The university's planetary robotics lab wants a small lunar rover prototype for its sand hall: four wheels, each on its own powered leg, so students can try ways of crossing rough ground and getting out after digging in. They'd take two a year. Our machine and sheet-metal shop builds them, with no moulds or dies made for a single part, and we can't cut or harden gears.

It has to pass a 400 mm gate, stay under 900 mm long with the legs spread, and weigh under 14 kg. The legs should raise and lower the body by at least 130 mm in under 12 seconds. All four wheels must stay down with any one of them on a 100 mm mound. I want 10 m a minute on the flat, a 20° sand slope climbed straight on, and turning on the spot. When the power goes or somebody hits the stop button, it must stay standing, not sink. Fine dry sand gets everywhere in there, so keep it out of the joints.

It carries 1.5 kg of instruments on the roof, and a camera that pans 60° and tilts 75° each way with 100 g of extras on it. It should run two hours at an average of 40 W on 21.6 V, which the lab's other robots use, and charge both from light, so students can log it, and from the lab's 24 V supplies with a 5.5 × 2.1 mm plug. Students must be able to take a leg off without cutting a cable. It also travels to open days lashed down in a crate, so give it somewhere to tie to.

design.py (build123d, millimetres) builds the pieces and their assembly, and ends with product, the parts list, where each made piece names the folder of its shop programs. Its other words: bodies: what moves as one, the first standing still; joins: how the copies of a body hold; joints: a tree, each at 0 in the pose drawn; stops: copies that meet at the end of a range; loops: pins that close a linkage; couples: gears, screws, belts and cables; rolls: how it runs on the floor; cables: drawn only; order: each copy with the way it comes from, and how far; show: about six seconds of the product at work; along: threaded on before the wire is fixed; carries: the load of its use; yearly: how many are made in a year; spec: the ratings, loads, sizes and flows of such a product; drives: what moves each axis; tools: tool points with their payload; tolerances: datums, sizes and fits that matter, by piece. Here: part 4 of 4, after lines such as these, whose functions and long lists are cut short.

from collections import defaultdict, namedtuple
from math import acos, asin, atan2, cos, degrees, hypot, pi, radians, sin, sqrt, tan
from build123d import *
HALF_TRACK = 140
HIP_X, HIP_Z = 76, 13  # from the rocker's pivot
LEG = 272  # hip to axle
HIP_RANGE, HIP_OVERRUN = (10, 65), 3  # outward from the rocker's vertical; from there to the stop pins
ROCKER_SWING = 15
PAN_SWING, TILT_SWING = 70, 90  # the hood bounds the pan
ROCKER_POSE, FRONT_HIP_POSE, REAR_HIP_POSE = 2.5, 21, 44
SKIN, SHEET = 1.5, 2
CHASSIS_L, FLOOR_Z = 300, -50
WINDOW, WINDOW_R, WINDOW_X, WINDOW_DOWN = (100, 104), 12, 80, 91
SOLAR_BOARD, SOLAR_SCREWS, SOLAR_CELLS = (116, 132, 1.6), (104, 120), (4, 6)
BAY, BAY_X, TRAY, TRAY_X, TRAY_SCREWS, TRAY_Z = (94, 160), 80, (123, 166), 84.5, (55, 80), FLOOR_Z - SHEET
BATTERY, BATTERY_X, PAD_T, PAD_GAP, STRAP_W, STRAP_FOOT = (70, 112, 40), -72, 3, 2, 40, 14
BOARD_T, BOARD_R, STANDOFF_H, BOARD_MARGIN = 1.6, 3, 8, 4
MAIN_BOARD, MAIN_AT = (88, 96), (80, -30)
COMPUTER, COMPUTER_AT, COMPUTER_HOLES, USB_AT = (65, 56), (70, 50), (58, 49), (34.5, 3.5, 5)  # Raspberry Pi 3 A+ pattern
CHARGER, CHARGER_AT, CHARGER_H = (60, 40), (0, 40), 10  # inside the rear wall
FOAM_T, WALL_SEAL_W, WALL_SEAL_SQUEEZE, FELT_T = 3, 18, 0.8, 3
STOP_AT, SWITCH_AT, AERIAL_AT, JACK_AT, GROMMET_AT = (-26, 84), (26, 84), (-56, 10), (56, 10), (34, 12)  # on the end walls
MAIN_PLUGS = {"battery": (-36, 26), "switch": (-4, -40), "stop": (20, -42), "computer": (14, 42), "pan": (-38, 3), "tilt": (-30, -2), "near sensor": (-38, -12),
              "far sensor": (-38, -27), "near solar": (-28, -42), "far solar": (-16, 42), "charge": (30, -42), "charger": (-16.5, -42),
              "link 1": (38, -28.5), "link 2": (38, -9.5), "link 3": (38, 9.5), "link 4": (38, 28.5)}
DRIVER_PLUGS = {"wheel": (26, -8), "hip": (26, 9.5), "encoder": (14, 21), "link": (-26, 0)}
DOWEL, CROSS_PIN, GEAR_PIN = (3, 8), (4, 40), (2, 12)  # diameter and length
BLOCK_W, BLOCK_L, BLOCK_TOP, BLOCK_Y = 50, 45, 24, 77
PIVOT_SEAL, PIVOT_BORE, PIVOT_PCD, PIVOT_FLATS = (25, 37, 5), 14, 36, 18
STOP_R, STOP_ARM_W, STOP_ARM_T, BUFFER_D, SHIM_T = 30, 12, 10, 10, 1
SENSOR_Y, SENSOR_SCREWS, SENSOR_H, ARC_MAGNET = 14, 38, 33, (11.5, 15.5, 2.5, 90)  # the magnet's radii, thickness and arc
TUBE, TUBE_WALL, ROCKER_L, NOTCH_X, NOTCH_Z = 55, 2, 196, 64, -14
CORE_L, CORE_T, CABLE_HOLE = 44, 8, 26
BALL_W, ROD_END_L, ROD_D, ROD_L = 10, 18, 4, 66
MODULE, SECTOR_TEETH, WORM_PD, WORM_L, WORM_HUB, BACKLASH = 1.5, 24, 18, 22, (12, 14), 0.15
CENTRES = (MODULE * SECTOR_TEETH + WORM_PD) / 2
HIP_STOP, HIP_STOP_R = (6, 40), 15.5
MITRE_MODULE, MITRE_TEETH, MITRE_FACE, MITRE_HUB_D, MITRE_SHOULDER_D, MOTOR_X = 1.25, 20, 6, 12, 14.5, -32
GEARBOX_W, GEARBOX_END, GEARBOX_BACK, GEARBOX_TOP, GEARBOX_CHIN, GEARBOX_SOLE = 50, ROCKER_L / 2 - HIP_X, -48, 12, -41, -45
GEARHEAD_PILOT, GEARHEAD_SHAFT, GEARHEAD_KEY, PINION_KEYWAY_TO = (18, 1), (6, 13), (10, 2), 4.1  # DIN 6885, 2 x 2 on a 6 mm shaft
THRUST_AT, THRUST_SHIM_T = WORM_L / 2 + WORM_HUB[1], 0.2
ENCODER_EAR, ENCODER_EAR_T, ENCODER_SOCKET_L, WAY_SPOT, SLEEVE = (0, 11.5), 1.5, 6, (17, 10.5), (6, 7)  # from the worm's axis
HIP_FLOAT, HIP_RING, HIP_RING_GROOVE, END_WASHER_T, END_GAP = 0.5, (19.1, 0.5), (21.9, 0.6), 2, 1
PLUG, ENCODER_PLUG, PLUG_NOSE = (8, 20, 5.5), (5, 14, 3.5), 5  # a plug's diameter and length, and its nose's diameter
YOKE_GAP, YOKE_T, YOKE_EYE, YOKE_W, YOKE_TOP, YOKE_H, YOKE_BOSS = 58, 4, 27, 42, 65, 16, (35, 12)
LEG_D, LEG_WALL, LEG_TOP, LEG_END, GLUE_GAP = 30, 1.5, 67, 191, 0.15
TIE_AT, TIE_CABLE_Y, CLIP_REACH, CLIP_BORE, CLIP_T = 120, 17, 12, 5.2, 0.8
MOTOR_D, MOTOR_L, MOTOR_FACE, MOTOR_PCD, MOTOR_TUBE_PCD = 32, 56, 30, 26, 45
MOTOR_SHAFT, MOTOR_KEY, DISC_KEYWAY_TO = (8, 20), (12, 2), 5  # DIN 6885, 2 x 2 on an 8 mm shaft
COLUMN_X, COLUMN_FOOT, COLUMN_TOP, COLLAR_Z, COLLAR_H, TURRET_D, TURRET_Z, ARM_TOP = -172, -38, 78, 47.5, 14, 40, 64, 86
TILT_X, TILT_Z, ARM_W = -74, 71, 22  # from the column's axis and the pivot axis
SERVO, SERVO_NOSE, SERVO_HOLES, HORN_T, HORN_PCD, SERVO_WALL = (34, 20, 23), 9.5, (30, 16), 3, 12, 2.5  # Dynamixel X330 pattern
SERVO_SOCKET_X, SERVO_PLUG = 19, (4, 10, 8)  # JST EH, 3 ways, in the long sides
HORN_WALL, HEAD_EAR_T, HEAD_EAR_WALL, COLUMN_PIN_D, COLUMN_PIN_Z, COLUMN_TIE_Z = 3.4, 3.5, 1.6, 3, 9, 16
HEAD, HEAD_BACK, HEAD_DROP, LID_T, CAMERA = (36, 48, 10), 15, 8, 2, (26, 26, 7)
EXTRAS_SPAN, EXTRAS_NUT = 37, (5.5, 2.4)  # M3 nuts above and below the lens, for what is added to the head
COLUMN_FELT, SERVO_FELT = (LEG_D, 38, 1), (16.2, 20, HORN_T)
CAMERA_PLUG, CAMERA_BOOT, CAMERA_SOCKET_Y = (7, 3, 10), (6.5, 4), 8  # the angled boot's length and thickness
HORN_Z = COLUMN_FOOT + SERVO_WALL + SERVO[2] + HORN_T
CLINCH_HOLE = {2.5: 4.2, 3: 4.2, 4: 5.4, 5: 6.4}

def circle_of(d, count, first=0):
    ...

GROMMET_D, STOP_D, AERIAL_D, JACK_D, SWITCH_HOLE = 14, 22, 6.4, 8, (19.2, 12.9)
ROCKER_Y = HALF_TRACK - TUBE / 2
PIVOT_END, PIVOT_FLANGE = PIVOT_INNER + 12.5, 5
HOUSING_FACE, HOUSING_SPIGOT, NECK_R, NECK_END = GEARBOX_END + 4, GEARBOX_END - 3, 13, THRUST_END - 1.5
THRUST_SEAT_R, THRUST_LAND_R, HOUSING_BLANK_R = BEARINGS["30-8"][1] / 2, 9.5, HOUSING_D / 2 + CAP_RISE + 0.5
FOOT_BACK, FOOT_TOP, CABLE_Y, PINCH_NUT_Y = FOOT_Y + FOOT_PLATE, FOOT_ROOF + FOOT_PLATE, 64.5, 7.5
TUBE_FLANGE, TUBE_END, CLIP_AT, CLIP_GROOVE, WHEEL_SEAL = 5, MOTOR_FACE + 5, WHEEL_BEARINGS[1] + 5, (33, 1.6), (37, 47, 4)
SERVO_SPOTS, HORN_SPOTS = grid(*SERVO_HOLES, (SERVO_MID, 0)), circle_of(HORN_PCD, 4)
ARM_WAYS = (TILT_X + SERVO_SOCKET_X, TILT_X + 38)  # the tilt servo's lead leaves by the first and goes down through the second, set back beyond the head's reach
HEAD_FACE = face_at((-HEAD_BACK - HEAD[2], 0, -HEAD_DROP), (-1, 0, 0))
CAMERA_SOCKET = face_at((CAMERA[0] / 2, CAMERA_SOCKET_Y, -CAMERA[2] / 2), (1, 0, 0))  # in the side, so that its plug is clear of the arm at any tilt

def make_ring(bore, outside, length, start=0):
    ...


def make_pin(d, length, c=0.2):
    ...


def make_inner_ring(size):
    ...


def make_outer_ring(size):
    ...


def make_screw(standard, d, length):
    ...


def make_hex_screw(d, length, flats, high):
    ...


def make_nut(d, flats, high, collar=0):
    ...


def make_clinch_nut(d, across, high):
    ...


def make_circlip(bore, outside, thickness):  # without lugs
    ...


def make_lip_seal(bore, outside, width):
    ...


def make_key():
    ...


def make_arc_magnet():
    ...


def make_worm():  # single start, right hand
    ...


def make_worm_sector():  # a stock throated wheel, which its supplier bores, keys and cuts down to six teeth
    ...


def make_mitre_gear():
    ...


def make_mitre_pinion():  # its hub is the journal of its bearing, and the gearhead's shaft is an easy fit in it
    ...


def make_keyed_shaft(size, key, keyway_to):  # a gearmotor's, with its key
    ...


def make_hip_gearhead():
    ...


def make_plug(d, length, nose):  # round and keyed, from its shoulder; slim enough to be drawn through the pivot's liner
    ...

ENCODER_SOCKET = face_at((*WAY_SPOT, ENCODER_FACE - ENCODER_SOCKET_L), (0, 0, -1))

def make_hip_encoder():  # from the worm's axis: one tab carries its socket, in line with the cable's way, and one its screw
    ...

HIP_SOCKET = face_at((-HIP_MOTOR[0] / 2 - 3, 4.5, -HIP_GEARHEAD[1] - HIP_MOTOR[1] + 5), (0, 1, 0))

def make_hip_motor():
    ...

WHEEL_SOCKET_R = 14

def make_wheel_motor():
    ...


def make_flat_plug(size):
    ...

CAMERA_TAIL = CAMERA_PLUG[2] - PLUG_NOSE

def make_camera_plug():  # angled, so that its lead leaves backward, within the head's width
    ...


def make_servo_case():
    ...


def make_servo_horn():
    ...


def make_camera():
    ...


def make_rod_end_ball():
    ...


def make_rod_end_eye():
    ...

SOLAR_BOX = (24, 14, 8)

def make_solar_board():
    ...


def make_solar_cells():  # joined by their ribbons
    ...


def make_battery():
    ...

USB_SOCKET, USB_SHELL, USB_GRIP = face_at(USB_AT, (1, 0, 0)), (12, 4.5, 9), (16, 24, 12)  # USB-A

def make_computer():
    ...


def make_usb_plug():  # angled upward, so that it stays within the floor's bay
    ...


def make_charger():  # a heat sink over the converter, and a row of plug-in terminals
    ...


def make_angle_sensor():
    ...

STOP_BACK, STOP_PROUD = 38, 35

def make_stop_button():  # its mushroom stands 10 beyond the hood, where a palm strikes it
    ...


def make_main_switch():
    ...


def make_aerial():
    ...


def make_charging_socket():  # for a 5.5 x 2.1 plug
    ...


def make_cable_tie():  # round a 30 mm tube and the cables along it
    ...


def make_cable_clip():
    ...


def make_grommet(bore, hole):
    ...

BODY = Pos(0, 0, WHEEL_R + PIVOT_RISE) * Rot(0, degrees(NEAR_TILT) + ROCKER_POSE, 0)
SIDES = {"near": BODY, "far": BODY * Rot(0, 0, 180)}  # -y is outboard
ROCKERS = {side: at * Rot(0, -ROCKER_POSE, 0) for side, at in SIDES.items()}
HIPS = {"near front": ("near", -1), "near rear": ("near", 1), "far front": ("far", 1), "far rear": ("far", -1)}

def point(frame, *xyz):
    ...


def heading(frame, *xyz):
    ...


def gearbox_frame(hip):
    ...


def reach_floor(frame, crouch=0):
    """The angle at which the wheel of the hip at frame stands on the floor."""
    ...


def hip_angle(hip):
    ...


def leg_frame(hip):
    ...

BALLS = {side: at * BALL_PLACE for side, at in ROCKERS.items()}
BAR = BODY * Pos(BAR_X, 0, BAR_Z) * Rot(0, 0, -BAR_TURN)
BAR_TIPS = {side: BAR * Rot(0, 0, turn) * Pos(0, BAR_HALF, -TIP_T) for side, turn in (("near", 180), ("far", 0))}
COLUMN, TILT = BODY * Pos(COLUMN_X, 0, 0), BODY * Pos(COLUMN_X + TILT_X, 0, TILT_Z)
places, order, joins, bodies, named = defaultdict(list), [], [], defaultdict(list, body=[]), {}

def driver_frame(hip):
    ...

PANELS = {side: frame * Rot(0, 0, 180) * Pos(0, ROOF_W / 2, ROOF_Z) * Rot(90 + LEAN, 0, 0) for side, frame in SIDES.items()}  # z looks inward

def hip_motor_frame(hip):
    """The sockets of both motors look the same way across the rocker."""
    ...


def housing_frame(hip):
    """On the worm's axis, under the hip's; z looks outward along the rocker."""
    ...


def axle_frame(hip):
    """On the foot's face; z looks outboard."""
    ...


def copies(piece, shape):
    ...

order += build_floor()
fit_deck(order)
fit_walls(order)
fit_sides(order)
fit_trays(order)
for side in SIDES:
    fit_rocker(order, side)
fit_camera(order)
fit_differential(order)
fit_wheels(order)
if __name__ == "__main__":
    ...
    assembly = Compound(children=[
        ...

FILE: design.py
        *copies("Cap screw M2x8", make_screw("ISO4762", 2, 8)),  # Cap screw M2x8
        *copies("Cap screw M3x14", make_screw("ISO4762", 3, 14)),  # Cap screw M3x14
        *copies("Cap screw M3x16", make_screw("ISO4762", 3, 16)),  # Cap screw M3x16
        *copies("Cap screw M3x30", make_screw("ISO4762", 3, 30)),  # Cap screw M3x30
        *copies("Cap screw M4x16", make_screw("ISO4762", 4, 16)),  # Cap screw M4x16
        *copies("Cap screw M4x20", make_screw("ISO4762", 4, 20)),  # Cap screw M4x20
        *copies("Cap screw M4x30", make_screw("ISO4762", 4, 30)),  # Cap screw M4x30
        *copies("Countersunk screw M3x12", make_screw("ISO10642", 3, 12)),  # Countersunk screw M3x12
        *copies("Tapping screw 2.2x6.5", make_screw("TAPPING", 2.2, 6.5)),  # Tapping screw 2.2x6.5
        *copies("Hex screw M5x12", make_hex_screw(5, 12, 8, 3.5)),  # Hex screw M5x12
        *copies("Washer M4", make_ring(4.3, 9, 0.8)),  # Washer M4
        *copies("Washer M5", make_ring(5.3, 10, 1)),  # Washer M5
        *copies("Large washer M5", make_ring(5.3, 15, END_WASHER_T)),  # Large washer M5
        *copies("Lock nut M3", make_nut(3, 5.5, 2.4, 1.6)),  # Lock nut M3
        *copies("Lock nut M4", make_nut(4, 7, 3.2, 1.8)),  # Lock nut M4
        *copies("Nut M3", make_nut(3, *EXTRAS_NUT)),  # Nut M3
        *copies("Nut M4", make_nut(4, 7, 3.2)),  # Nut M4
        *copies("Jam nut M4", make_nut(4, 7, 2)),  # Jam nut M4
        *copies("Thin nut M8", make_nut(8, 13, 4)),  # Thin nut M8
        *copies("Clinch nut M3", make_clinch_nut(3, 6.3, 1.5)),  # Clinch nut M3
        *copies("Clinch nut M4", make_clinch_nut(4, 7.9, 2)),  # Clinch nut M4
        *copies("Clinch nut M5", make_clinch_nut(5, 8.7, 2)),  # Clinch nut M5
        *copies("Standoff M2.5", make_ring(2.5, CLINCH_HOLE[2.5], STANDOFF_H)),  # Standoff M2.5
        *copies("Standoff M3", make_ring(3, CLINCH_HOLE[3], STANDOFF_H)),  # Standoff M3
        *copies("Bearing 6904 inner ring", make_inner_ring("6904")),  # Bearing 6904 inner ring
        *copies("Bearing 6904 outer ring", make_outer_ring("6904")),  # Bearing 6904 outer ring
        *copies("Bearing 6801 inner ring", make_inner_ring("6801")),  # Bearing 6801 inner ring
        *copies("Bearing 6801 outer ring", make_outer_ring("6801")),  # Bearing 6801 outer ring
        *copies("Bearing 30-8 inner ring", make_inner_ring("30-8")),  # Bearing 30-8 inner ring
        *copies("Bearing 30-8 outer ring", make_outer_ring("30-8")),  # Bearing 30-8 outer ring
        *copies("Bearing 3801 inner ring", make_inner_ring("3801")),  # Bearing 3801 inner ring
        *copies("Bearing 3801 outer ring", make_outer_ring("3801")),  # Bearing 3801 outer ring
        *copies("Bearing 626 inner ring", make_inner_ring("626")),  # Bearing 626 inner ring
        *copies("Bearing 626 outer ring", make_outer_ring("626")),  # Bearing 626 outer ring
        *copies("Bearing 688 inner ring", make_inner_ring("688")),  # Bearing 688 inner ring
        *copies("Bearing 688 outer ring", make_outer_ring("688")),  # Bearing 688 outer ring
        *copies("Bearing 6707 inner ring", make_inner_ring("6707")),  # Bearing 6707 inner ring
        *copies("Bearing 6707 outer ring", make_outer_ring("6707")),  # Bearing 6707 outer ring
        *copies("Pivot seal", make_lip_seal(*PIVOT_SEAL)),  # Pivot seal
        *copies("Wheel seal", make_lip_seal(*WHEEL_SEAL)),  # Wheel seal
        *copies("Felt ring", make_ring(13.5, 21, 4)),  # Felt ring
        *copies("Felt washer", make_ring(20, YOKE_EYE, 2)),  # Felt washer
        *copies("Pivot felt", make_ring(PIVOT_SEAL[0], 40, FELT_T)),  # Pivot felt
        *copies("Column felt", make_ring(*COLUMN_FELT)),  # Column felt
        *copies("Servo felt", make_ring(*SERVO_FELT)),  # Servo felt
        *copies("Shim ring", make_ring(20.1, 25, SHIM_T)),  # Shim ring
        *copies("Thrust shim", make_ring(2 * THRUST_LAND_R, 2 * NECK_R - 0.1, THRUST_SHIM_T)),  # Thrust shim
        *copies("Circlip", make_circlip(CLIP_GROOVE[0], 38.8, 1.5)),  # Circlip
        *copies("Hip retaining ring", make_circlip(HIP_RING[0], HIP_RING_GROOVE[0], HIP_RING[1])),  # Hip retaining ring
        *copies("Key", make_key()),  # Key
        *copies("Stop pin", make_pin(6, 16, 0.6)),  # Stop pin
        *copies("Hip stop pin", make_pin(*HIP_STOP, 0.6)),  # Hip stop pin
        *copies("Dowel", make_pin(*DOWEL, 0.3)),  # Dowel
        *copies("Gear pin", make_pin(GEAR_PIN[0] + 0.03, GEAR_PIN[1], 0.3)),  # Gear pin
        *copies("Cross pin", make_pin(CROSS_PIN[0] + 0.03, CROSS_PIN[1], 0.5)),  # Cross pin
        *copies("Stop buffer", make_ring(5.5, BUFFER_D, 6)),  # Stop buffer
        *copies("Magnet", make_pin(4, 2)),  # Magnet
        *copies("Arc magnet", make_arc_magnet()),  # Arc magnet
        *copies("Worm", make_worm()),  # Worm
        *copies("Worm sector", make_worm_sector()),  # Worm sector
        *copies("Mitre gear", make_mitre_gear()),  # Mitre gear
        *copies("Mitre pinion", make_mitre_pinion()),  # Mitre pinion
        *copies("Hip gearhead", make_hip_gearhead()),  # Hip gearhead
        *copies("Hip gearhead shaft", make_keyed_shaft(GEARHEAD_SHAFT, GEARHEAD_KEY, PINION_KEYWAY_TO)),  # Hip gearhead shaft
        *copies("Hip motor", make_hip_motor()),  # Hip motor
        *copies("Wheel gearmotor", make_wheel_motor()),  # Wheel gearmotor
        *copies("Wheel gearmotor shaft", make_keyed_shaft(MOTOR_SHAFT, MOTOR_KEY, DISC_KEYWAY_TO)),  # Wheel gearmotor shaft
        *copies("Servo case", make_servo_case()),  # Servo case
        *copies("Servo horn", make_servo_horn()),  # Servo horn
        *copies("Rod end eye", make_rod_end_eye()),  # Rod end eye
        *copies("Rod end ball", make_rod_end_ball()),  # Rod end ball
        *copies("Hip encoder", make_hip_encoder()),  # Hip encoder
        *copies("Angle sensor", make_angle_sensor()),  # Angle sensor
        *copies("Solar board", make_solar_board()),  # Solar board
        *copies("Solar cells", make_solar_cells()),  # Solar cells
        *copies("Battery", make_battery()),  # Battery
        *copies("Computer", make_computer()),  # Computer
        *copies("Charger", make_charger()),  # Charger
        *copies("Camera", make_camera()),  # Camera
        *copies("Stop button", make_stop_button()),  # Stop button
        *copies("Stop button nut", make_nut(STOP_D, 27, 4)),  # Stop button nut
        *copies("Main switch", make_main_switch()),  # Main switch
        *copies("Aerial", make_aerial()),  # Aerial
        *copies("Aerial nut", make_nut(AERIAL_D, 8, 2)),  # Aerial nut
        *copies("Cable liner", make_ring(PIVOT_BORE - 2, PIVOT_BORE - 0.1, PIVOT_END + 6)),  # Cable liner
        *copies("Cable sleeve", make_ring(*SLEEVE, GEARBOX_END - GEARBOX_BACK)),  # Cable sleeve
        *copies("Charging socket", make_charging_socket()),  # Charging socket
        *copies("Socket nut", make_nut(JACK_D, 10, 2)),  # Socket nut
        *copies("Cable tie", make_cable_tie()),  # Cable tie
        *copies("Cable clip", make_cable_clip()),  # Cable clip
        *copies("Wheel plug", make_plug(*PLUG)),  # Wheel plug
        *copies("Hip plug", make_plug(*PLUG)),  # Hip plug
        *copies("Encoder plug", make_plug(*ENCODER_PLUG)),  # Encoder plug
        *copies("Servo plug", make_flat_plug(SERVO_PLUG)),  # Servo plug
        *copies("Camera plug", make_camera_plug()),  # Camera plug
        *copies("USB plug", make_usb_plug()),  # USB plug
        *copies("Spring pin", make_pin(COLUMN_PIN_D + 0.03, LEG_D, 0.4)),  # Spring pin
        *copies("Rocker grommet", make_grommet(20, CABLE_HOLE)),  # Rocker grommet
        *copies("Grommet", make_grommet(7, GROMMET_D)),  # Grommet
    ])

# ================================================================ Cables
# Rails: pack, 21.6 V, through a 10 A fuse on the main board and the main switch; motor rail, 21.6 V 8.8 A, behind the relay, whose coil is in series with the stop button;
#        logic, 5 V 2 A, from the pack; pan and tilt, 5 V 2 A each, from the motor rail.
# The solar panels of each side, 26 V 0.14 A in series, and the charging socket, 24 V 1.8 A, meet behind diodes and feed the charger alone, by the charger cable.
# It returns 1.5 A at most to the fused pack, ends the charge at 25.2 V, and charges only while the pack's thermistor, on its own lead, reads 0 to 45 C.
# Each side's panels return through a 0.5 ohm shunt on the main board; the main controller reads it through an amplifier of gain 20, for the computer to log.
# Driver boards, each with its own 5 V: motor rail and serial bus from the main board, by the four links.
# Wheel motor (1.25 A peak): the three-phase bridge of the leg's driver, by the brown wheel cable; its Hall sensors by the black one. Both end in the wheel plug.
# Hip motor (0.64 A peak) and its encoder: the driver's H-bridge, by the hip cable and plug. Absolute hip encoder: the driver's controller, by the encoder cable and plug.
# Pan and tilt servos (1.8 A at stall): each its own rail and the servo bus, by its own lead. Rocker angle sensors: the main controller's analogue inputs.
# Computer: logic rail and serial line; camera: its USB, by a lead with a plug at each end. No brakes, no fan.
# The main board's JST XH plugs differ by their ways: stop button 2, charger 3, links 4, computer 5.
UP, DOWN, AFT, AHEAD, ACROSS, BACK = (0, 0, 1), (0, 0, -1), (1, 0, 0), (-1, 0, 0), (0, 1, 0), (0, -1, 0)
cables = []


def way(body, frame, *stations):
    return [[body, point(frame, *at), heading(frame, *along)] for at, along in stations]


def cable(d, *ways, finish="black rubber"):
    cables.append({"d": d, "finish": finish, "through": [station for part in ways for station in part]})


def main_plug(name, rise=0):
    x, y = MAIN_PLUGS[name]
    return MAIN_AT[0] + x, MAIN_AT[1] + y, TRAY_Z + STANDOFF_H + BOARD_T + rise


def from_main(name, rise=12):
    return way("body", BODY, (main_plug(name), UP), (main_plug(name, rise), UP))


def to_pivot(hip, plug, x, z, spread, riser, crest, pin=0):
    """From a plug of the leg's driver, down through the deck's hatch and out along the pivot shaft, at x and z in its bore."""
    side, end = HIPS[hip]
    mouth, frame = PIVOT_END - ROCKER_Y, SIDES[side]
    start = point(frame.inverse() * driver_frame(hip) * Pos(0, pin), *DRIVER_PLUGS[plug], BOARD_T)
    over = Vector(start.X, start.Y, crest)
    rise = Vector(end * spread, riser, crest)
    span = rise - over
    return (way("body", frame, (tuple(start), UP), (tuple(over), UP), (tuple((over + rise) / 2 + Vector(0, 0, span.length / 2)), tuple(span)), (tuple(rise), DOWN),
                ((end * spread, riser, 22), DOWN))
            + way(f"{side} rocker", ROCKERS[side], ((end * x, mouth, z), BACK), ((end * x, -ROCKER_Y - 5, z), BACK)))


for hip, (side, end) in HIPS.items():
    rocker, frame, leg, box = f"{side} rocker", ROCKERS[side], leg_frame(hip), gearbox_frame(hip)
    under, hip_plug = -TUBE / 2, point(frame.inverse() * hip_motor_frame(hip) * HIP_SOCKET.location, 0, 0, PLUG[1])
    for lane, in_bore, finish in ((-1, (1.4, -4.2), "#6b4a40 rubber"), (1, (3.9, -2.3), "black rubber")):
        # They cross to the leg at the hip's own axis, where its swing takes up next to no length.
        x, y, clip_y = end * 1.3 * lane, -HALF_TRACK + 5 + 1.4 * lane, YOKE_GAP / 2 + YOKE_T + END_WASHER_T + CLIP_T + CLIP_BORE / 2
        cable(2.5, to_pivot(hip, "wheel", *in_bore, 6 + 1.4 * lane, -2.5, 48, 4 * lane),
              way(rocker, frame, ((end * 2.6, y, under + 5), DOWN), ((end * 3, y, under - 5), DOWN), ((end * 22, y + 13, under - 20), (end, 0.6, 0)),
                  ((end * 44, y + 31, under - 4), (0, 0.3, 1)), ((end * 40, y + 35, HIP_Z - 8), (-0.2 * end, 0, 1))),
              way(f"{hip} leg", leg, ((x - end * CLIP_REACH, clip_y, 6), DOWN), ((x - end * CLIP_REACH, clip_y, -6), DOWN), ((x, clip_y - 2, -66), DOWN),
                  ((x, clip_y - 2, -80), DOWN),
                  ((x, TIE_CABLE_Y, 6 - TIE_AT), DOWN), ((x, TIE_CABLE_Y, -2 - TIE_AT), DOWN), ((x, 22, -138), (0, 0.4, -1)), ((x, 38, -163), (0, 0.7, -0.7)),
                  ((x, FOOT_BACK + 4, FOOT_TOP - LEG - 6), DOWN), ((x, FOOT_BACK + 4, 68 - LEG), DOWN),
                  ((x, CABLE_Y, WHEEL_SOCKET_R + PLUG[1] + 3 - LEG), DOWN), ((x, CABLE_Y, WHEEL_SOCKET_R - LEG), DOWN)),
              finish=finish)
    cable(3, to_pivot(hip, "hip", 2.6, 1, 11, -4, 52),
          way(rocker, frame, ((end * 2.6, -HALF_TRACK - 2, under + 5), DOWN), ((end * 3, -HALF_TRACK - 2, under - 22), DOWN),
              ((hip_plug.X - end * 12, hip_plug.Y + 10, hip_plug.Z + 3), (end, 0, -0.3)), (tuple(hip_plug), BACK)))
    sweep_to = (((11, 9, 3), (1, -0.1, -0.2)),) if end > 0 else (((-8, -2, 4.3), (-0.4, -1, 0)),)
    cable(2, to_pivot(hip, "encoder", 1.3, 4.3, 6, -9, 60), way(rocker, frame * Pos(0, -HALF_TRACK, 0), *sweep_to),
          way(rocker, housing_frame(hip), ((*WAY_SPOT, GEARBOX_BACK), UP), ((*WAY_SPOT, ENCODER_SOCKET.origin.Z - ENCODER_PLUG[1]), UP)))

for link, hip in enumerate(("near front", "near rear", "far rear", "far front"), 1):
    plug, (x, y, _) = point(BODY.inverse() * driver_frame(hip), *DRIVER_PLUGS["link"], BOARD_T), main_plug(f"link {link}")
    over = ((((x + plug.X) / 2, (y + plug.Y) / 2, 50 + hypot(x - plug.X, y - plug.Y) / 2), (plug.X - x, plug.Y - y, 0)),
            ) if "rear" in hip else (((70, y * 0.8, 102), AHEAD), ((-60, plug.Y, 102), AHEAD))
    cable(3.5, from_main(f"link {link}", 90), way("body", BODY, *over, ((plug.X, plug.Y, 50), DOWN), (tuple(plug), DOWN)))

BATTERY_END, PACK_Z = BATTERY_X + BATTERY[0] / 2, FLOOR_Z + 12
cable(4, from_main("battery", 6), way("body", BODY, ((28, -4, -18), AHEAD), ((0, -2, -30), (-1, 0, -0.4)), ((BATTERY_END + 10, 0, PACK_Z), AHEAD),
                                      ((BATTERY_END, 0, PACK_Z), AHEAD)), finish="red rubber")
cable(4, from_main("switch", 72), way("body", BODY, ((90, -45, 72), (0.5, 0.7, 0.6)), ((122, -SWITCH_AT[0], SWITCH_AT[1]), AFT),
                                      ((CHASSIS_L / 2 - 17.1, -SWITCH_AT[0], SWITCH_AT[1]), AFT)), finish="red rubber")
cable(2.5, from_main("stop", 72), way("body", BODY, ((88, -30, 80), (0, 1, 0.3)), ((90, 8, STOP_AT[1]), (0.2, 1, 0)), ((106, -STOP_AT[0], STOP_AT[1]), AFT),
                                      ((CHASSIS_L / 2 - STOP_BACK, -STOP_AT[0], STOP_AT[1]), AFT)))
cable(3, from_main("charge", 20), way("body", BODY, ((120, -69, 2), (0.6, 0.5, 0.6)), ((CHASSIS_L / 2 - 14, -JACK_AT[0], JACK_AT[1]), AFT)))
CHARGER_X, CHARGER_FOOT = CHASSIS_L / 2 - STANDOFF_H - BOARD_T - CHARGER_H / 2, CHARGER_AT[1] - CHARGER[1] / 2
cable(4, from_main("charger", 16), way("body", BODY, ((78, -52, -8), (1, 1, 0.1)), ((104, -22, -4), (1, 0.6, 0)), ((CHARGER_X, -9, CHARGER_FOOT - 6), UP),
                                       ((CHARGER_X, -9, CHARGER_FOOT), UP)))
cable(1.5, way("body", BODY, ((BATTERY_END, 8, PACK_Z), AFT), ((-16, 5, -28), (1, -0.1, 0.4)), ((16, 5, -22), (1, 0, 0.3)), ((60, 3, 2), AFT), ((112, 9, 2), AFT),
               ((CHARGER_X, 9, CHARGER_FOOT), UP)))
HEADER, COMPUTER_Z = (COMPUTER_AT[0], COMPUTER_AT[1] - 24.5), TRAY_Z + STANDOFF_H + BOARD_T
cable(3, from_main("computer", 16), way("body", BODY, ((82, 19, COMPUTER_Z + 30), (-1, 0.55, 0)), ((*HEADER, COMPUTER_Z + 16), DOWN),
                                        ((*HEADER, COMPUTER_Z + 8), DOWN)))
cable(1.5, way("body", BODY, ((84, 68, COMPUTER_Z), UP), ((84, 68, -18), UP), ((124, -AERIAL_AT[0], AERIAL_AT[1]), AFT),
               ((CHASSIS_L / 2 - 10, -AERIAL_AT[0], AERIAL_AT[1]), AFT)))
for side, sign in (("near", -1), ("far", 1)):
    x, y, z = main_plug(f"{side} sensor", 24)
    cable(2, from_main(f"{side} sensor"), way("body", BODY, ((34, (y + sign * 12) / 2, z), (-0.3, sign * 12 - y, 0)),
                                              ((20, sign * SENSOR_Y, -33), (-0.8, 0, -0.3)), ((8, sign * SENSOR_Y, -35), AHEAD)))
    box_y, box_in, edge = 25 - WINDOW_DOWN, SKIN + SOLAR_BOARD[2] + SOLAR_BOX[2] / 2, WINDOW_X - SOLAR_BOX[0] / 2
    across = way("body", BODY, ((64, 40, -4), ACROSS), ((72, 71, 20), UP)) if side == "far" else []
    cable(3, from_main(f"{side} solar", 20), across, way("body", PANELS[side], ((sign * WINDOW_X, box_y - 25, box_in), ACROSS),
                                                         ((sign * WINDOW_X, box_y - SOLAR_BOX[1] / 2, box_in), ACROSS)))
    for lane, finish in ((-2, "red rubber"), (2, "black rubber")):
        cable(1.5, way("body", PANELS[side], ((-edge, box_y + lane, box_in), AFT), ((edge, box_y + lane, box_in), AFT)), finish=finish)

OUTLET, PLUG_OUT = -CHASSIS_L / 2, SERVO[1] / 2 + SERVO_PLUG[2] - PLUG_NOSE
PAN_PLUG_Z = COLUMN_FOOT + SERVO_WALL + SERVO[2] / 2


def to_outlet(y, z):
    return way("body", BODY, ((OUTLET + 12, GROMMET_AT[0] + y, GROMMET_AT[1] + z), AHEAD), ((OUTLET - 4, GROMMET_AT[0] + y, GROMMET_AT[1] + z), AHEAD))


cable(2.5, from_main("pan", 14), way("body", BODY, ((28, -14, -10), (-1, 0.8, 0)), ((0, -2, -14), AHEAD), ((-45, 8, 6), (-1, 0.2, 0))), to_outlet(-1.5, -1),
      way("body", COLUMN, ((-10, 33, -4), (-1, 0, -0.8)), ((-26, 26, -17), (-0.2, -0.7, -1)), ((-PLUG_OUT - 3, SERVO_SOCKET_X, PAN_PLUG_Z), AFT),
          ((-PLUG_OUT, SERVO_SOCKET_X, PAN_PLUG_Z), AFT)))
# Both camera leads are tied to the column, with a loop for the pan behind the tie.
for y, finish in ((-1.3, "#8a3030 rubber"), (0, "black rubber"), (1.3, "#8a3030 rubber")):
    tilt_x, tilt_y, tilt_z = main_plug("tilt")
    cable(1.2, way("body", BODY, ((tilt_x, tilt_y + y, tilt_z), UP), ((tilt_x, tilt_y + y, tilt_z + 22), UP), ((30, y - 13, -5), (-1, 0.8, 0)), ((0, y - 1, -10.5), AHEAD),
                   ((-45, y + 9, 10), (-1, 0.2, 0))), to_outlet(y, 1.6),
          way("column", COLUMN, ((y - 24, 28, 10), (-1, -0.4, -0.2)), ((y - 27, 8, -2), (0.4, -1, 0)), ((-TIE_CABLE_Y + y * 0.8, -1.8, COLUMN_TIE_Z - 2), UP),
              ((-TIE_CABLE_Y + y * 0.8, -1.8, COLUMN_TIE_Z + 6), UP), ((ARM_WAYS[1], y, TILT_Z - 16), UP), ((ARM_WAYS[1], y, ARM_TOP + 6), UP),
              ((sum(ARM_WAYS) / 2, y, ARM_TOP + 16), AHEAD), ((ARM_WAYS[0], y, ARM_TOP + 6), DOWN), ((ARM_WAYS[0], y, TILT_Z + PLUG_OUT), DOWN)), finish=finish)
CAMERA_LEAD = 0, -CAMERA_BOOT[0], CAMERA_TAIL - CAMERA_BOOT[1] / 2
USB_TAIL = COMPUTER_AT[0] + USB_AT[0] + USB_GRIP[2] / 2, COMPUTER_AT[1] + USB_AT[1], TRAY_Z + STANDOFF_H + USB_AT[2] + USB_GRIP[1] - 4
cable(2.5, way("body", BODY, (USB_TAIL, UP), ((96, 44, -2), (-1, -0.3, 0)), ((40, 14, -8), (-1, -0.3, 0)), ((0, 4, -15), AHEAD),
               ((-45, 14, 6), (-1, 0.2, 0))), to_outlet(1.5, -1),
      way("column", COLUMN, ((-14, 46, 26), (-1, 0, 0.7)), ((-24, 20, 42), (0.1, -1, 0)), ((-TIE_CABLE_Y, 1.2, COLUMN_TIE_Z + 6), DOWN),
          ((-TIE_CABLE_Y, 1.2, COLUMN_TIE_Z - 2), DOWN),
          ((-38, 6, -5), (-1, 0.2, 0)), ((-76, 14, 12), (-0.3, 0.1, 1))),
      way("head", TILT * HEAD_FACE.location * CAMERA_SOCKET.location, ((13, CAMERA_LEAD[1] - 13, CAMERA_LEAD[2]), AHEAD), (CAMERA_LEAD, ACROSS)))

# ================================================================ Product
HIP_DRIVE = "geared DC motor 21.6 V 8 W, 16 mm, with encoder, socket and flanged 26 mm 546:1 planetary head of 3.5 Nm (4.5 peak), keyed 6 mm shaft"
WHEEL_DRIVE = "flat brushless motor 24 V 20 W, 32 mm, with Hall sensors, socket and 231:1 planetary head, keyed 8 mm shaft"
BUS_SERVO = "bus servo 5 V 0.9 Nm with absolute encoder, 20 x 34 x 26"
THRUST_BEARING = "sealed double-row angular contact ball bearing 30/8-2RS, 8 x 22 x 11, C0 2.65 kN"
PINION_BEARING = "sealed double-row angular contact ball bearing 3801-2RS, 12 x 21 x 7, C0 1.5 kN"


def thread(male, d, pitch, start, end, spot=(0, 0)):
    return {"male": male, "d": d, "pitch": pitch, "from": [*spot, start], "to": [*spot, end]}


pieces = {
    "Side panel": {"folder": "side_panel", "material": "aluminium 5052-H32", "finish": "#e9ecdf paint"},
    "Roof": {"folder": "roof", "material": "aluminium 5052-H32", "finish": "#e9ecdf paint"},
    "Front wall": {"folder": "front_wall", "material": "aluminium 5052-H32", "finish": "#e9ecdf paint"},
    "Rear wall": {"folder": "rear_wall", "material": "aluminium 5052-H32", "finish": "#e9ecdf paint"},
    "Floor": {"folder": "floor", "material": "aluminium 5052-H32", "finish": "#e9ecdf paint"},
    "Battery tray": {"folder": "battery_tray", "material": "aluminium 5052-H32", "finish": "#e9ecdf paint"},
    "Board tray": {"folder": "board_tray", "material": "aluminium 5052-H32", "finish": "#e9ecdf paint"},
    "Roof bow": {"folder": "roof_bow", "material": "aluminium 5052-H32", "finish": "aluminium"},
    "Cross member": {"folder": "cross_member", "material": "aluminium 6061-T6", "finish": "aluminium"},
    "Deck": {"folder": "deck", "material": "aluminium 5052-H32", "finish": "aluminium"},
    "Battery strap": {"folder": "battery_strap", "material": "aluminium 5052-H32", "finish": "aluminium"},
    "Battery pad": {"folder": "battery_pad", "material": "foam", "finish": "black foam"},
    "Wall seal": {"folder": "wall_seal", "material": "foam", "finish": "white foam"},
    "Skirt loop": {"folder": "skirt_loop", "material": "PA12", "finish": "black plastic"},
    "Main board": {"folder": "main_board", "material": "FR4", "finish": "green"},
    "Driver board": {"folder": "driver_board", "material": "FR4", "finish": "green"},
    "Pivot block": {"folder": "pivot_block", "material": "aluminium 6061-T6", "finish": "aluminium"},
    "Pivot shaft": {"folder": "pivot_shaft", "material": "steel C45", "finish": "blackened steel"},
    "Pivot spacer": {"folder": "pivot_spacer", "material": "aluminium 6061-T6", "finish": "aluminium"},
    "Stop arm": {"folder": "stop_arm", "material": "aluminium 6061-T6", "finish": "aluminium"},
    "Rocker tube": {"folder": "rocker_tube", "material": "aluminium 6061-T6", "finish": "#6c7078 paint"},
    "Rocker core": {"folder": "rocker_core", "material": "aluminium 6061-T6", "finish": "black anodised"},
    "Lever foot": {"folder": "lever_foot", "material": "aluminium 5052-H32", "finish": "black anodised"},
    "Lever": {"folder": "lever", "material": "aluminium 6061-T6", "finish": "black anodised"},
    "Link tip": {"folder": "link_tip", "material": "aluminium 6061-T6", "finish": "black anodised"},
    "Link rod": {"folder": "link_rod", "material": "stainless steel 304", "finish": "blackened steel"},
    "Differential bar": {"folder": "differential_bar", "material": "aluminium 6061-T6", "finish": "black anodised"},
    "Bar hub": {"folder": "bar_hub", "material": "aluminium 6061-T6", "finish": "black anodised"},
    "Bar post": {"folder": "bar_post", "material": "aluminium 6061-T6", "finish": "aluminium"},
    "Hip block": {"folder": "hip_block", "material": "aluminium 6061-T6", "finish": "#6c7078 anodised"},
    "Hip gasket": {"folder": "hip_gasket", "material": "card", "finish": "#55595f card"},
    "Worm shaft": {"folder": "worm_shaft", "material": "alloy steel 42CrMo4", "finish": "steel"},
    "Gear cover": {"folder": "gear_cover", "material": "aluminium 6061-T6", "finish": "aluminium"},
    "Pinion housing": {"folder": "pinion_housing", "material": "aluminium 6061-T6", "finish": "black anodised"},
    "Hip shaft": {"folder": "hip_shaft", "material": "alloy steel 42CrMo4", "finish": "blackened steel"},
    "Hip spacer": {"folder": "hip_spacer", "material": "aluminium 6061-T6", "finish": "aluminium"},
    "Sector spacer": {"folder": "sector_spacer", "material": "aluminium 6061-T6", "finish": "aluminium"},
    "Thrust housing": {"folder": "thrust_housing", "material": "aluminium 6061-T6", "finish": "aluminium"},
    "Encoder cap": {"folder": "encoder_cap", "material": "aluminium 6061-T6", "finish": "aluminium"},
    "Cap seal": {"folder": "cap_seal", "material": "foam", "finish": "black foam"},
    "Outer yoke plate": {"folder": "outer_yoke_plate", "material": "aluminium 6061-T6", "finish": "black anodised"},
    "Inner yoke plate": {"folder": "inner_yoke_plate", "material": "aluminium 6061-T6", "finish": "black anodised"},
    "Yoke block": {"folder": "yoke_block", "material": "aluminium 6061-T6", "finish": "black anodised"},
    "Leg tube": {"folder": "leg_tube", "material": "aluminium 6063-T6", "finish": "black anodised"},
    "Left foot": {"folder": "left_foot", "material": "PA12", "finish": "black plastic"},
    "Right foot": {"folder": "right_foot", "material": "PA12", "finish": "black plastic"},
    "Motor tube": {"folder": "motor_tube", "material": "aluminium 6061-T6", "finish": "black anodised"},
    "Wheel hub": {"folder": "wheel_hub", "material": "aluminium 6061-T6", "finish": "aluminium"},
    "Drive disc": {"folder": "drive_disc", "material": "aluminium 6061-T6", "finish": "aluminium"},
    "Wheel": {"folder": "wheel", "material": "PA12", "finish": "#bdb4b8 plastic"},
    "Hub cap": {"folder": "hub_cap", "material": "PA12", "finish": "white plastic"},
    "Column base": {"folder": "column_base", "material": "PA12", "finish": "#14162e plastic"},
    "Column plug": {"folder": "column_plug", "material": "PA12", "finish": "#14162e plastic"},
    "Column": {"folder": "column", "material": "aluminium 6063-T6", "finish": "#14162e anodised"},
    "Column collar": {"folder": "column_collar", "material": "PA12", "finish": "#14162e plastic"},
    "Column bush": {"folder": "column_bush", "material": "acetal (POM)", "finish": "black plastic"},
    "Camera arm": {"folder": "camera_arm", "material": "PA12", "finish": "#14162e plastic"},
    "Turret cover": {"folder": "turret_cover", "material": "aluminium 5052-H32", "finish": "aluminium"},
    "Camera head": {"folder": "camera_head", "material": "PA12", "finish": "#14162e plastic"},
    "Camera lid": {"folder": "camera_lid", "material": "PA12", "finish": "#14162e plastic"},
    "Black button screw M3x8": {"bought": "ISO7380 M3x8", "finish": "blackened steel"},
    "Black button screw M4x12": {"bought": "ISO7380 M4x12", "finish": "blackened steel"},
    "Black button screw M5x12": {"bought": "ISO7380 M5x12", "finish": "blackened steel"},
    "Button screw M3x10": {"bought": "ISO7380 M3x10", "finish": "stainless steel"},
    "Button screw M3x20": {"bought": "ISO7380 M3x20", "finish": "stainless steel"},
    "Button screw M3x6": {"bought": "ISO7380 M3x6", "finish": "stainless steel"},
    "Button screw M3x8": {"bought": "ISO7380 M3x8", "finish": "stainless steel"},
    "Button screw M4x10": {"bought": "ISO7380 M4x10", "finish": "stainless steel"},
    "Button screw M4x12": {"bought": "ISO7380 M4x12", "finish": "stainless steel"},
    "Button screw M4x45": {"bought": "ISO7380 M4x45", "finish": "stainless steel"},
    "Button screw M4x6": {"bought": "ISO7380 M4x6", "finish": "stainless steel"},
    "Button screw M4x8": {"bought": "ISO7380 M4x8", "finish": "stainless steel"},
    "Button screw M5x16": {"bought": "ISO7380 M5x16", "finish": "stainless steel"},
    "Button screw M5x25": {"bought": "ISO7380 M5x25", "finish": "stainless steel"},
    "Cap screw M2.5x6": {"bought": "ISO4762 M2.5x6", "finish": "stainless steel"},
    "Cap screw M2x4": {"bought": "ISO4762 M2x4", "finish": "stainless steel"},
    "Cap screw M2x6": {"bought": "ISO4762 M2x6", "finish": "stainless steel"},
    "Cap screw M2x8": {"bought": "ISO4762 M2x8", "finish": "stainless steel"},
    "Cap screw M3x14": {"bought": "ISO4762 M3x14", "finish": "stainless steel"},
    "Cap screw M3x16": {"bought": "ISO4762 M3x16", "finish": "blackened steel"},
    "Cap screw M3x30": {"bought": "ISO4762 M3x30", "finish": "stainless steel"},
    "Cap screw M4x16": {"bought": "ISO4762 M4x16", "finish": "stainless steel"},
    "Cap screw M4x20": {"bought": "ISO4762 M4x20", "finish": "blackened steel"},
    "Cap screw M4x30": {"bought": "ISO4762 M4x30", "finish": "stainless steel"},
    "Countersunk screw M3x12": {"bought": "ISO10642 M3x12", "finish": "stainless steel"},
    "Tapping screw 2.2x6.5": {"bought": "TAPPING 2.2x6.5", "finish": "stainless steel"},
    "Hex screw M5x12": {"bought": "ISO4017 M5x12", "finish": "stainless steel"},
    "Washer M4": {"bought": "ISO7089 M4"},
    "Washer M5": {"bought": "ISO7089 M5"},
    "Large washer M5": {"bought": "heavy washer DIN 7349 M5, 5.3 x 15 x 2, 300 HV", "finish": "zinc steel", "grams": 2.4},
    "Lock nut M3": {"bought": "ISO10511 M3"},
    "Lock nut M4": {"bought": "ISO10511 M4"},
    "Nut M3": {"bought": "ISO4032 M3"},
    "Nut M4": {"bought": "ISO4032 M4"},
    "Jam nut M4": {"bought": "ISO4035 M4"},
    "Thin nut M8": {"bought": "ISO4035 M8"},
    "Clinch nut M3": {"bought": "CLINCH M3"},
    "Clinch nut M4": {"bought": "CLINCH M4"},
    "Clinch nut M5": {"bought": "CLINCH M5"},
    "Standoff M2.5": {"bought": "STANDOFF M2.5x8"},
    "Standoff M3": {"bought": "STANDOFF M3x8"},
    "Bearing 6904 inner ring": {"bought": "sealed ball bearing 6904-2RS", "finish": "steel", "grams": 14},
    "Bearing 6904 outer ring": {"bought": "sealed ball bearing 6904-2RS", "finish": "steel", "grams": 23},
    "Bearing 6801 inner ring": {"bought": "BEARING 6801"},
    "Bearing 6801 outer ring": {"bought": "BEARING 6801"},
    "Bearing 30-8 inner ring": {"bought": THRUST_BEARING, "finish": "steel", "grams": 7},
    "Bearing 30-8 outer ring": {"bought": THRUST_BEARING, "finish": "steel", "grams": 13},
    "Bearing 3801 inner ring": {"bought": PINION_BEARING, "finish": "steel", "grams": 3},
    "Bearing 3801 outer ring": {"bought": PINION_BEARING, "finish": "steel", "grams": 5},
    "Bearing 626 inner ring": {"bought": "BEARING 626"},
    "Bearing 626 outer ring": {"bought": "BEARING 626"},
    "Bearing 688 inner ring": {"bought": "sealed ball bearing 688-2RS", "finish": "steel", "grams": 1.5},
    "Bearing 688 outer ring": {"bought": "sealed ball bearing 688-2RS", "finish": "steel", "grams": 2.5},
    "Bearing 6707 inner ring": {"bought": "sealed ball bearing 6707-2RS", "finish": "steel", "grams": 7},
    "Bearing 6707 outer ring": {"bought": "sealed ball bearing 6707-2RS", "finish": "steel", "grams": 9},
    "Pivot seal": {"bought": "shaft lip seal 25 x 37 x 5", "finish": "black rubber", "material": "rubber NBR", "grams": 4},
    "Wheel seal": {"bought": "shaft lip seal 37 x 47 x 4", "finish": "black rubber", "material": "rubber NBR", "grams": 3},
    "Felt ring": {"bought": "felt sealing ring 13.5 x 21 x 4", "finish": "grey felt", "material": "felt", "grams": 0.3},
    "Felt washer": {"bought": "felt sealing washer 20 x 27 x 2", "finish": "black felt", "material": "felt", "grams": 0.2},
    "Pivot felt": {"bought": "self-adhesive felt ring 25 x 40 x 3", "finish": "white felt", "material": "felt", "grams": 0.8},
    "Column felt": {"bought": "self-adhesive felt ring 30 x 38 x 1", "finish": "black felt", "material": "felt", "grams": 0.15},
    "Servo felt": {"bought": "self-adhesive felt ring 16 x 20 x 3", "finish": "black felt", "material": "felt", "grams": 0.1},
    "Shim ring": {"bought": "shim ring DIN 988 20 x 25 x 1", "finish": "steel", "grams": 1.4},
    "Thrust shim": {"bought": "shim ring DIN 988 19 x 26 x 0.2, picked from 0.1 to 0.35", "finish": "steel", "grams": 0.4},
    "Circlip": {"bought": "spiral retaining ring 35 x 1.5, for a 33 groove", "finish": "blackened steel", "material": "spring steel", "flexible": True, "grams": 4},
    "Hip retaining ring": {"bought": "internal spiral retaining ring 21 x 0.5, for a 21.9 groove", "finish": "blackened steel", "material": "spring steel",
                           "flexible": True, "grams": 0.4},
    "Key": {"bought": "parallel key DIN 6885 B 4 x 4 x 12", "finish": "steel", "grams": 1.5},
    "Stop pin": {"bought": "ISO2338 6x16"},
    "Hip stop pin": {"bought": "ISO2338 6x40"},
    "Dowel": {"bought": "ISO2338 3x8", "finish": "blackened steel"},
    "Gear pin": {"bought": "spring pin ISO 8752 2 x 12", "finish": "blackened steel", "material": "spring steel", "grams": 0.2},
    "Cross pin": {"bought": "spring pin ISO 8752 4 x 40", "finish": "blackened steel", "material": "spring steel", "grams": 2.5},
    "Stop buffer": {"bought": "rubber buffer sleeve 5.5 x 10 x 6", "finish": "black rubber", "material": "rubber NBR", "grams": 0.4},
    "Magnet": {"bought": "encoder magnet NdFeB 4 x 2, magnetised across its diameter", "finish": "nickel", "grams": 0.2},
    "Arc magnet": {"bought": "arc magnet NdFeB for an off-axis angle sensor, radii 11.5 and 15.5, 90 degrees, 2.5 thick", "finish": "nickel", "grams": 1.6},
    "Worm": {"bought": "case-hardened and ground worm, module 1.5, one start, 18 pitch diameter, bore 8", "finish": "steel",
             "material": "case-hardening steel 16MnCr5", "grams": 42},
    "Worm sector": {"bought": "throated worm wheel of CuAl10Ni, module 1.5, 24 teeth, bore 12 with keyway, cut to a 90 degree sector", "finish": "bronze", "grams": 43},
    "Mitre gear": {"bought": "hardened steel mitre gear, module 1.25, 20 teeth, bore 8, cross-drilled", "finish": "steel", "material": "steel C45", "grams": 14},
    "Mitre pinion": {"bought": "hardened steel mitre gear, module 1.25, 20 teeth, bore 6 with keyway, hub ground to 12 m5", "finish": "steel",
                     "material": "steel C45", "grams": 17},
    "Hip gearhead": {"bought": HIP_DRIVE, "finish": "blackened steel", "grams": 105},
    "Hip gearhead shaft": {"bought": HIP_DRIVE, "finish": "steel", "grams": 5},
    "Hip motor": {"bought": HIP_DRIVE, "finish": "#5a4038 paint", "grams": 32},
    "Wheel gearmotor": {"bought": WHEEL_DRIVE, "finish": "steel", "grams": 240, "threads": [thread(False, 3, 0.5, 0, -6, spot) for spot in circle_of(MOTOR_PCD, 4)]},
    "Wheel gearmotor shaft": {"bought": WHEEL_DRIVE, "finish": "steel", "grams": 11},
    "Servo case": {"bought": BUS_SERVO, "finish": "black plastic", "grams": 21, "threads": [thread(False, 2, 0.4, 0, 6.5, spot) for spot in SERVO_SPOTS]},
    "Servo horn": {"bought": BUS_SERVO, "finish": "black plastic", "grams": 2, "threads": [thread(False, 2, 0.4, SERVO[2] + HORN_T, SERVO[2] + 0.2, spot)
                                                                                           for spot in HORN_SPOTS]},
    "Rod end eye": {"bought": "ball rod end M4, bore 3", "finish": "stainless steel", "grams": 4,
                    "threads": [{"male": False, "d": 4, "pitch": 0.7, "from": [ROD_END_L, 0, 0], "to": [8, 0, 0]}]},
    "Rod end ball": {"bought": "ball rod end M4, bore 3", "finish": "stainless steel", "grams": 1.5},
    "Hip encoder": {"bought": "multi-turn absolute magnetic encoder module 5 V, with a 4-pole socket", "finish": "black plastic", "grams": 3},
    "Angle sensor": {"bought": "off-axis Hall angle sensor module 5 V, on its bracket", "finish": "black plastic", "grams": 7},
    "Solar board": {"bought": "solar panel 13 V 1.8 W, 116 x 132", "finish": "#b9b4c4 plastic", "grams": 48},
    "Solar cells": {"bought": "solar panel 13 V 1.8 W, 116 x 132", "finish": "#12153a plastic", "grams": 14},
    "Battery": {"bought": "lithium-ion battery pack 6S2P 21.6 V 5.2 Ah with protection board, thermistor lead and XT30 socket", "finish": "blue plastic", "grams": 620},
    "Computer": {"bought": "single-board computer 5 V 6 W with wireless network", "finish": "green plastic", "grams": 30},
    "Charger": {"bought": "buck-boost MPPT charge controller, 10 to 36 V in, CC/CV 25.2 V 1.5 A for 6S lithium-ion, with end of charge and thermistor input",
                "finish": "green plastic", "grams": 35},
    "Camera": {"bought": "USB camera module 5 V 1 W, with a 4-way socket", "finish": "black plastic", "grams": 9},
    "Stop button": {"bought": "latching emergency stop button 22 mm, 40 mm mushroom, 1 NC, 30 V 3 A", "finish": "red plastic", "grams": 45,
                    "threads": [thread(True, STOP_D, 1, 0, -12)]},
    "Stop button nut": {"bought": "panel nut M22x1", "finish": "steel", "grams": 7, "threads": [thread(False, STOP_D, 1, 0, 4)]},
    "Main switch": {"bought": "snap-in rocker switch 30 V 10 A", "finish": "black plastic", "grams": 5},
    "Aerial": {"bought": "stub aerial 2.4 GHz on an SMA bulkhead", "finish": "black plastic", "grams": 6, "threads": [thread(True, AERIAL_D, 0.7, 0, -10)]},
    "Aerial nut": {"bought": "SMA panel nut 1/4-36", "finish": "brass", "grams": 0.4, "threads": [thread(False, AERIAL_D, 0.7, 0, 2)]},
    "Cable liner": {"bought": "nylon liner tube 12 x 14", "finish": "white plastic", "material": "PA6", "grams": 4.5},
    "Cable sleeve": {"bought": "nylon sleeve 6 x 7", "finish": "white plastic", "material": "PA6", "grams": 0.8},
    "Charging socket": {"bought": "DC panel socket 5.5 x 2.1, 30 V 3 A", "finish": "nickel", "grams": 4, "threads": [thread(True, JACK_D, 0.75, 0, -10)]},
    "Socket nut": {"bought": "panel nut M8x0.75", "finish": "nickel", "grams": 0.5, "threads": [thread(False, JACK_D, 0.75, 0, 2)]},
    "Cable tie": {"bought": "cable tie 3.6 x 140", "finish": "black plastic", "material": "PA6", "flexible": True, "grams": 0.6},
    "Cable clip": {"bought": "coated steel P-clip 5 x 10, M5", "finish": "blackened steel", "material": "steel DC01", "grams": 3},
    "Wheel plug": {"bought": "sealed keyed push-in plug 8 mm, 8 poles, 30 V 1.5 A", "finish": "black plastic", "grams": 3},
    "Hip plug": {"bought": "sealed keyed push-in plug 8 mm, 6 poles, 30 V 1.5 A", "finish": "black plastic", "grams": 3},
    "Encoder plug": {"bought": "sealed keyed push-in plug 5 mm, 4 poles", "finish": "black plastic", "grams": 1},
    "Servo plug": {"bought": "JST EH plug, 3 ways, 3 A", "finish": "white plastic", "grams": 0.3},
    "Camera plug": {"bought": "keyed latching plug, angled, 4 ways at 1.25, on the camera's USB lead", "finish": "black plastic", "grams": 0.3},
    "USB plug": {"bought": "USB-A plug, angled upward", "finish": "black plastic", "grams": 6},
    "Spring pin": {"bought": "spring pin ISO 8752 3 x 30", "finish": "blackened steel", "material": "spring steel", "grams": 1.3},
    "Rocker grommet": {"bought": "rubber grommet 20 x 26 x 2", "finish": "black rubber", "material": "rubber EPDM", "grams": 2},
    "Grommet": {"bought": "split rubber grommet 7 x 14 x 2", "finish": "black rubber", "material": "rubber EPDM", "grams": 1},
}


def hinge(name, on, moves, frame, axis, span=None):
    return {"name": name, "type": "hinge", "on": on, "moves": moves, "at": frame.position, "axis": heading(frame, *axis), **({"range": span} if span else {})}


ROCKER_RANGE = [-ROCKER_SWING - ROCKER_POSE, ROCKER_SWING - ROCKER_POSE]
joints = [{**hinge(f"{side} rocker", "body", f"{side} rocker", at * Pos(0, -BLOCK_Y, 0), (0, -1, 0), ROCKER_RANGE), "lifted": True} for side, at in ROCKERS.items()]
joints += [hinge("bar", "body", "bar", BAR, (0, 0, 1)), hinge("pan", "body", "column", COLUMN * Pos(0, 0, HORN_Z), (0, 0, 1), [-PAN_SWING, PAN_SWING]),
           hinge("tilt", "column", "head", TILT, (0, 1, 0), [-TILT_SWING, TILT_SWING])]
joints += [{"name": f"{side} rod", "type": "ball", "on": f"{side} rocker", "moves": f"{side} rod", "at": at.position, "axis": heading(BODY, 1, 0, 0),
            "range": [-20, 20]} for side, at in BALLS.items()]
couples = []
# The bus servos give 0.93 N m at stall.
drives = [{"joint": name, "by": named[name], "rated": 0.2, "peak": 0.9, "speed": 60} for name in ("pan", "tilt")]
for hip, (side, _) in HIPS.items():
    frame, parts = gearbox_frame(hip), named[hip]
    joints += [hinge(f"{hip} hip", f"{side} rocker", f"{hip} leg", frame, (0, -1, 0), [limit - hip_angle(hip) for limit in HIP_RANGE]),
               hinge(f"{hip} worm", f"{side} rocker", f"{hip} worm", frame * Pos(0, 0, -CENTRES), (1, 0, 0)),
               hinge(f"{hip} motor", f"{side} rocker", f"{hip} motor shaft", frame * Pos(MOTOR_X, 0, GEARBOX_SOLE), (0, 0, 1)),
               {**hinge(f"{hip} wheel", f"{hip} leg", f"{hip} wheel", axle_frame(hip), (0, 0, 1)), "axis": [0, -1, 0]}]
    couples += [{"follows": f"{hip} worm", "drive": f"{hip} hip", "ratio": -SECTOR_TEETH, "between": [parts["worm"], parts["sector"]]},
                {"follows": f"{hip} motor", "drive": f"{hip} worm", "ratio": -1, "between": [parts["motor gear"], parts["worm gear"]]}]
    # Hip: 5.4 mN m at 13,100 rpm through 546:1 at 55%, the mitre pair at 97% and 24:1 give 12 N m at the 32% of a scantly oiled worm, and 15 greased.
    # The head gives 1.6 N m at 12 and 2.7 at the driver's limit of 20, within its 3.5. At that limit the mitre teeth bear 250 N: 115 MPa at the root and 800 on the flank;
    # each row of the pinion's bearing bears 330 N at most, and the worm's tail bearing 380 N of its C0 of 950.
    # The worm, of 4.8 degrees lead, locks itself. The throated teeth bear 345 MPa on the flank at 12 N m, and 205 MPa at the root at 20.
    # Wheel: 23 mN m through 231:1 at 75% give 4 N m, at up to 25 rpm. The drivers' current limits set both peaks.
    drives += [{"joint": f"{hip} hip", "by": parts["hip motor"], "rated": 12, "peak": 20, "speed": 6},
               {"joint": f"{hip} wheel", "by": parts["wheel motor"], "rated": 4, "peak": 4.5, "speed": 150}]


def stance(crouch, swing=0):
    """Hips that keep all wheels on the floor, with the body lower by crouch and the rockers swung."""
    move = {"near rocker": swing}
    for hip, (side, end) in HIPS.items():
        frame = ROCKERS[side] * Rot(0, -swing, 0) * ROCKERS[side].inverse() * gearbox_frame(hip)
        move[f"{hip} hip"] = reach_floor(frame, crouch) - hip_angle(hip)
    return move


product = {
    "name": "Lunar rover with legged wheels",
    "yearly": 2,
    "pieces": pieces,
    "bodies": dict(bodies),
    "joins": joins,
    "tolerances": {"together": [["Outer yoke plate", "Hip shaft"], ["Outer yoke plate", "Yoke block"], ["Cross member", "Pivot block"]]},
    "joints": joints,
    "stops": [{"joint": "near rocker", "at": at, "between": [named["near", "Stop arm"], buffer]} for at,
              buffer in zip(ROCKER_RANGE, reversed(named["near", "buffers"]))],
    "loops": [{"type": "ball", "between": [f"{side} rod", "bar"], "at": point(tip, 0, 0, -BALL_W / 2), "axis": heading(BODY, 0, 0, 1)} for side,
              tip in BAR_TIPS.items()],
    "couples": couples,
    "drives": drives,
    "rolls": {"along": [-1, 0, 0], "wheels": [[f"{hip} wheel", named[hip]["wheel"]] for hip in HIPS]},
    "tools": [{"on": "Camera head-1", "at": point(TILT * HEAD_FACE.location, 0, 0, LID_T), "payload_kg": 0.1}],
    "carries": [{"on": ["Roof-1"], "newtons": 15}],
    "cables": cables,
    "order": order,
    "show": [{"move": {**stance(15, -2.5), "roll": 200, "pan": 50, "tilt": -30}, "seconds": 2, "steady": True},
             {"move": {**stance(30, -7), "pan": -50}, "seconds": 2, "steady": True},
             {"move": {**stance(45, -2.5), "pan": 0, "tilt": 30}, "seconds": 2, "steady": True}],
    "spec": {"grams": 12000, "volts": 21.6, "watts": 40, "run_hours": 2},
}
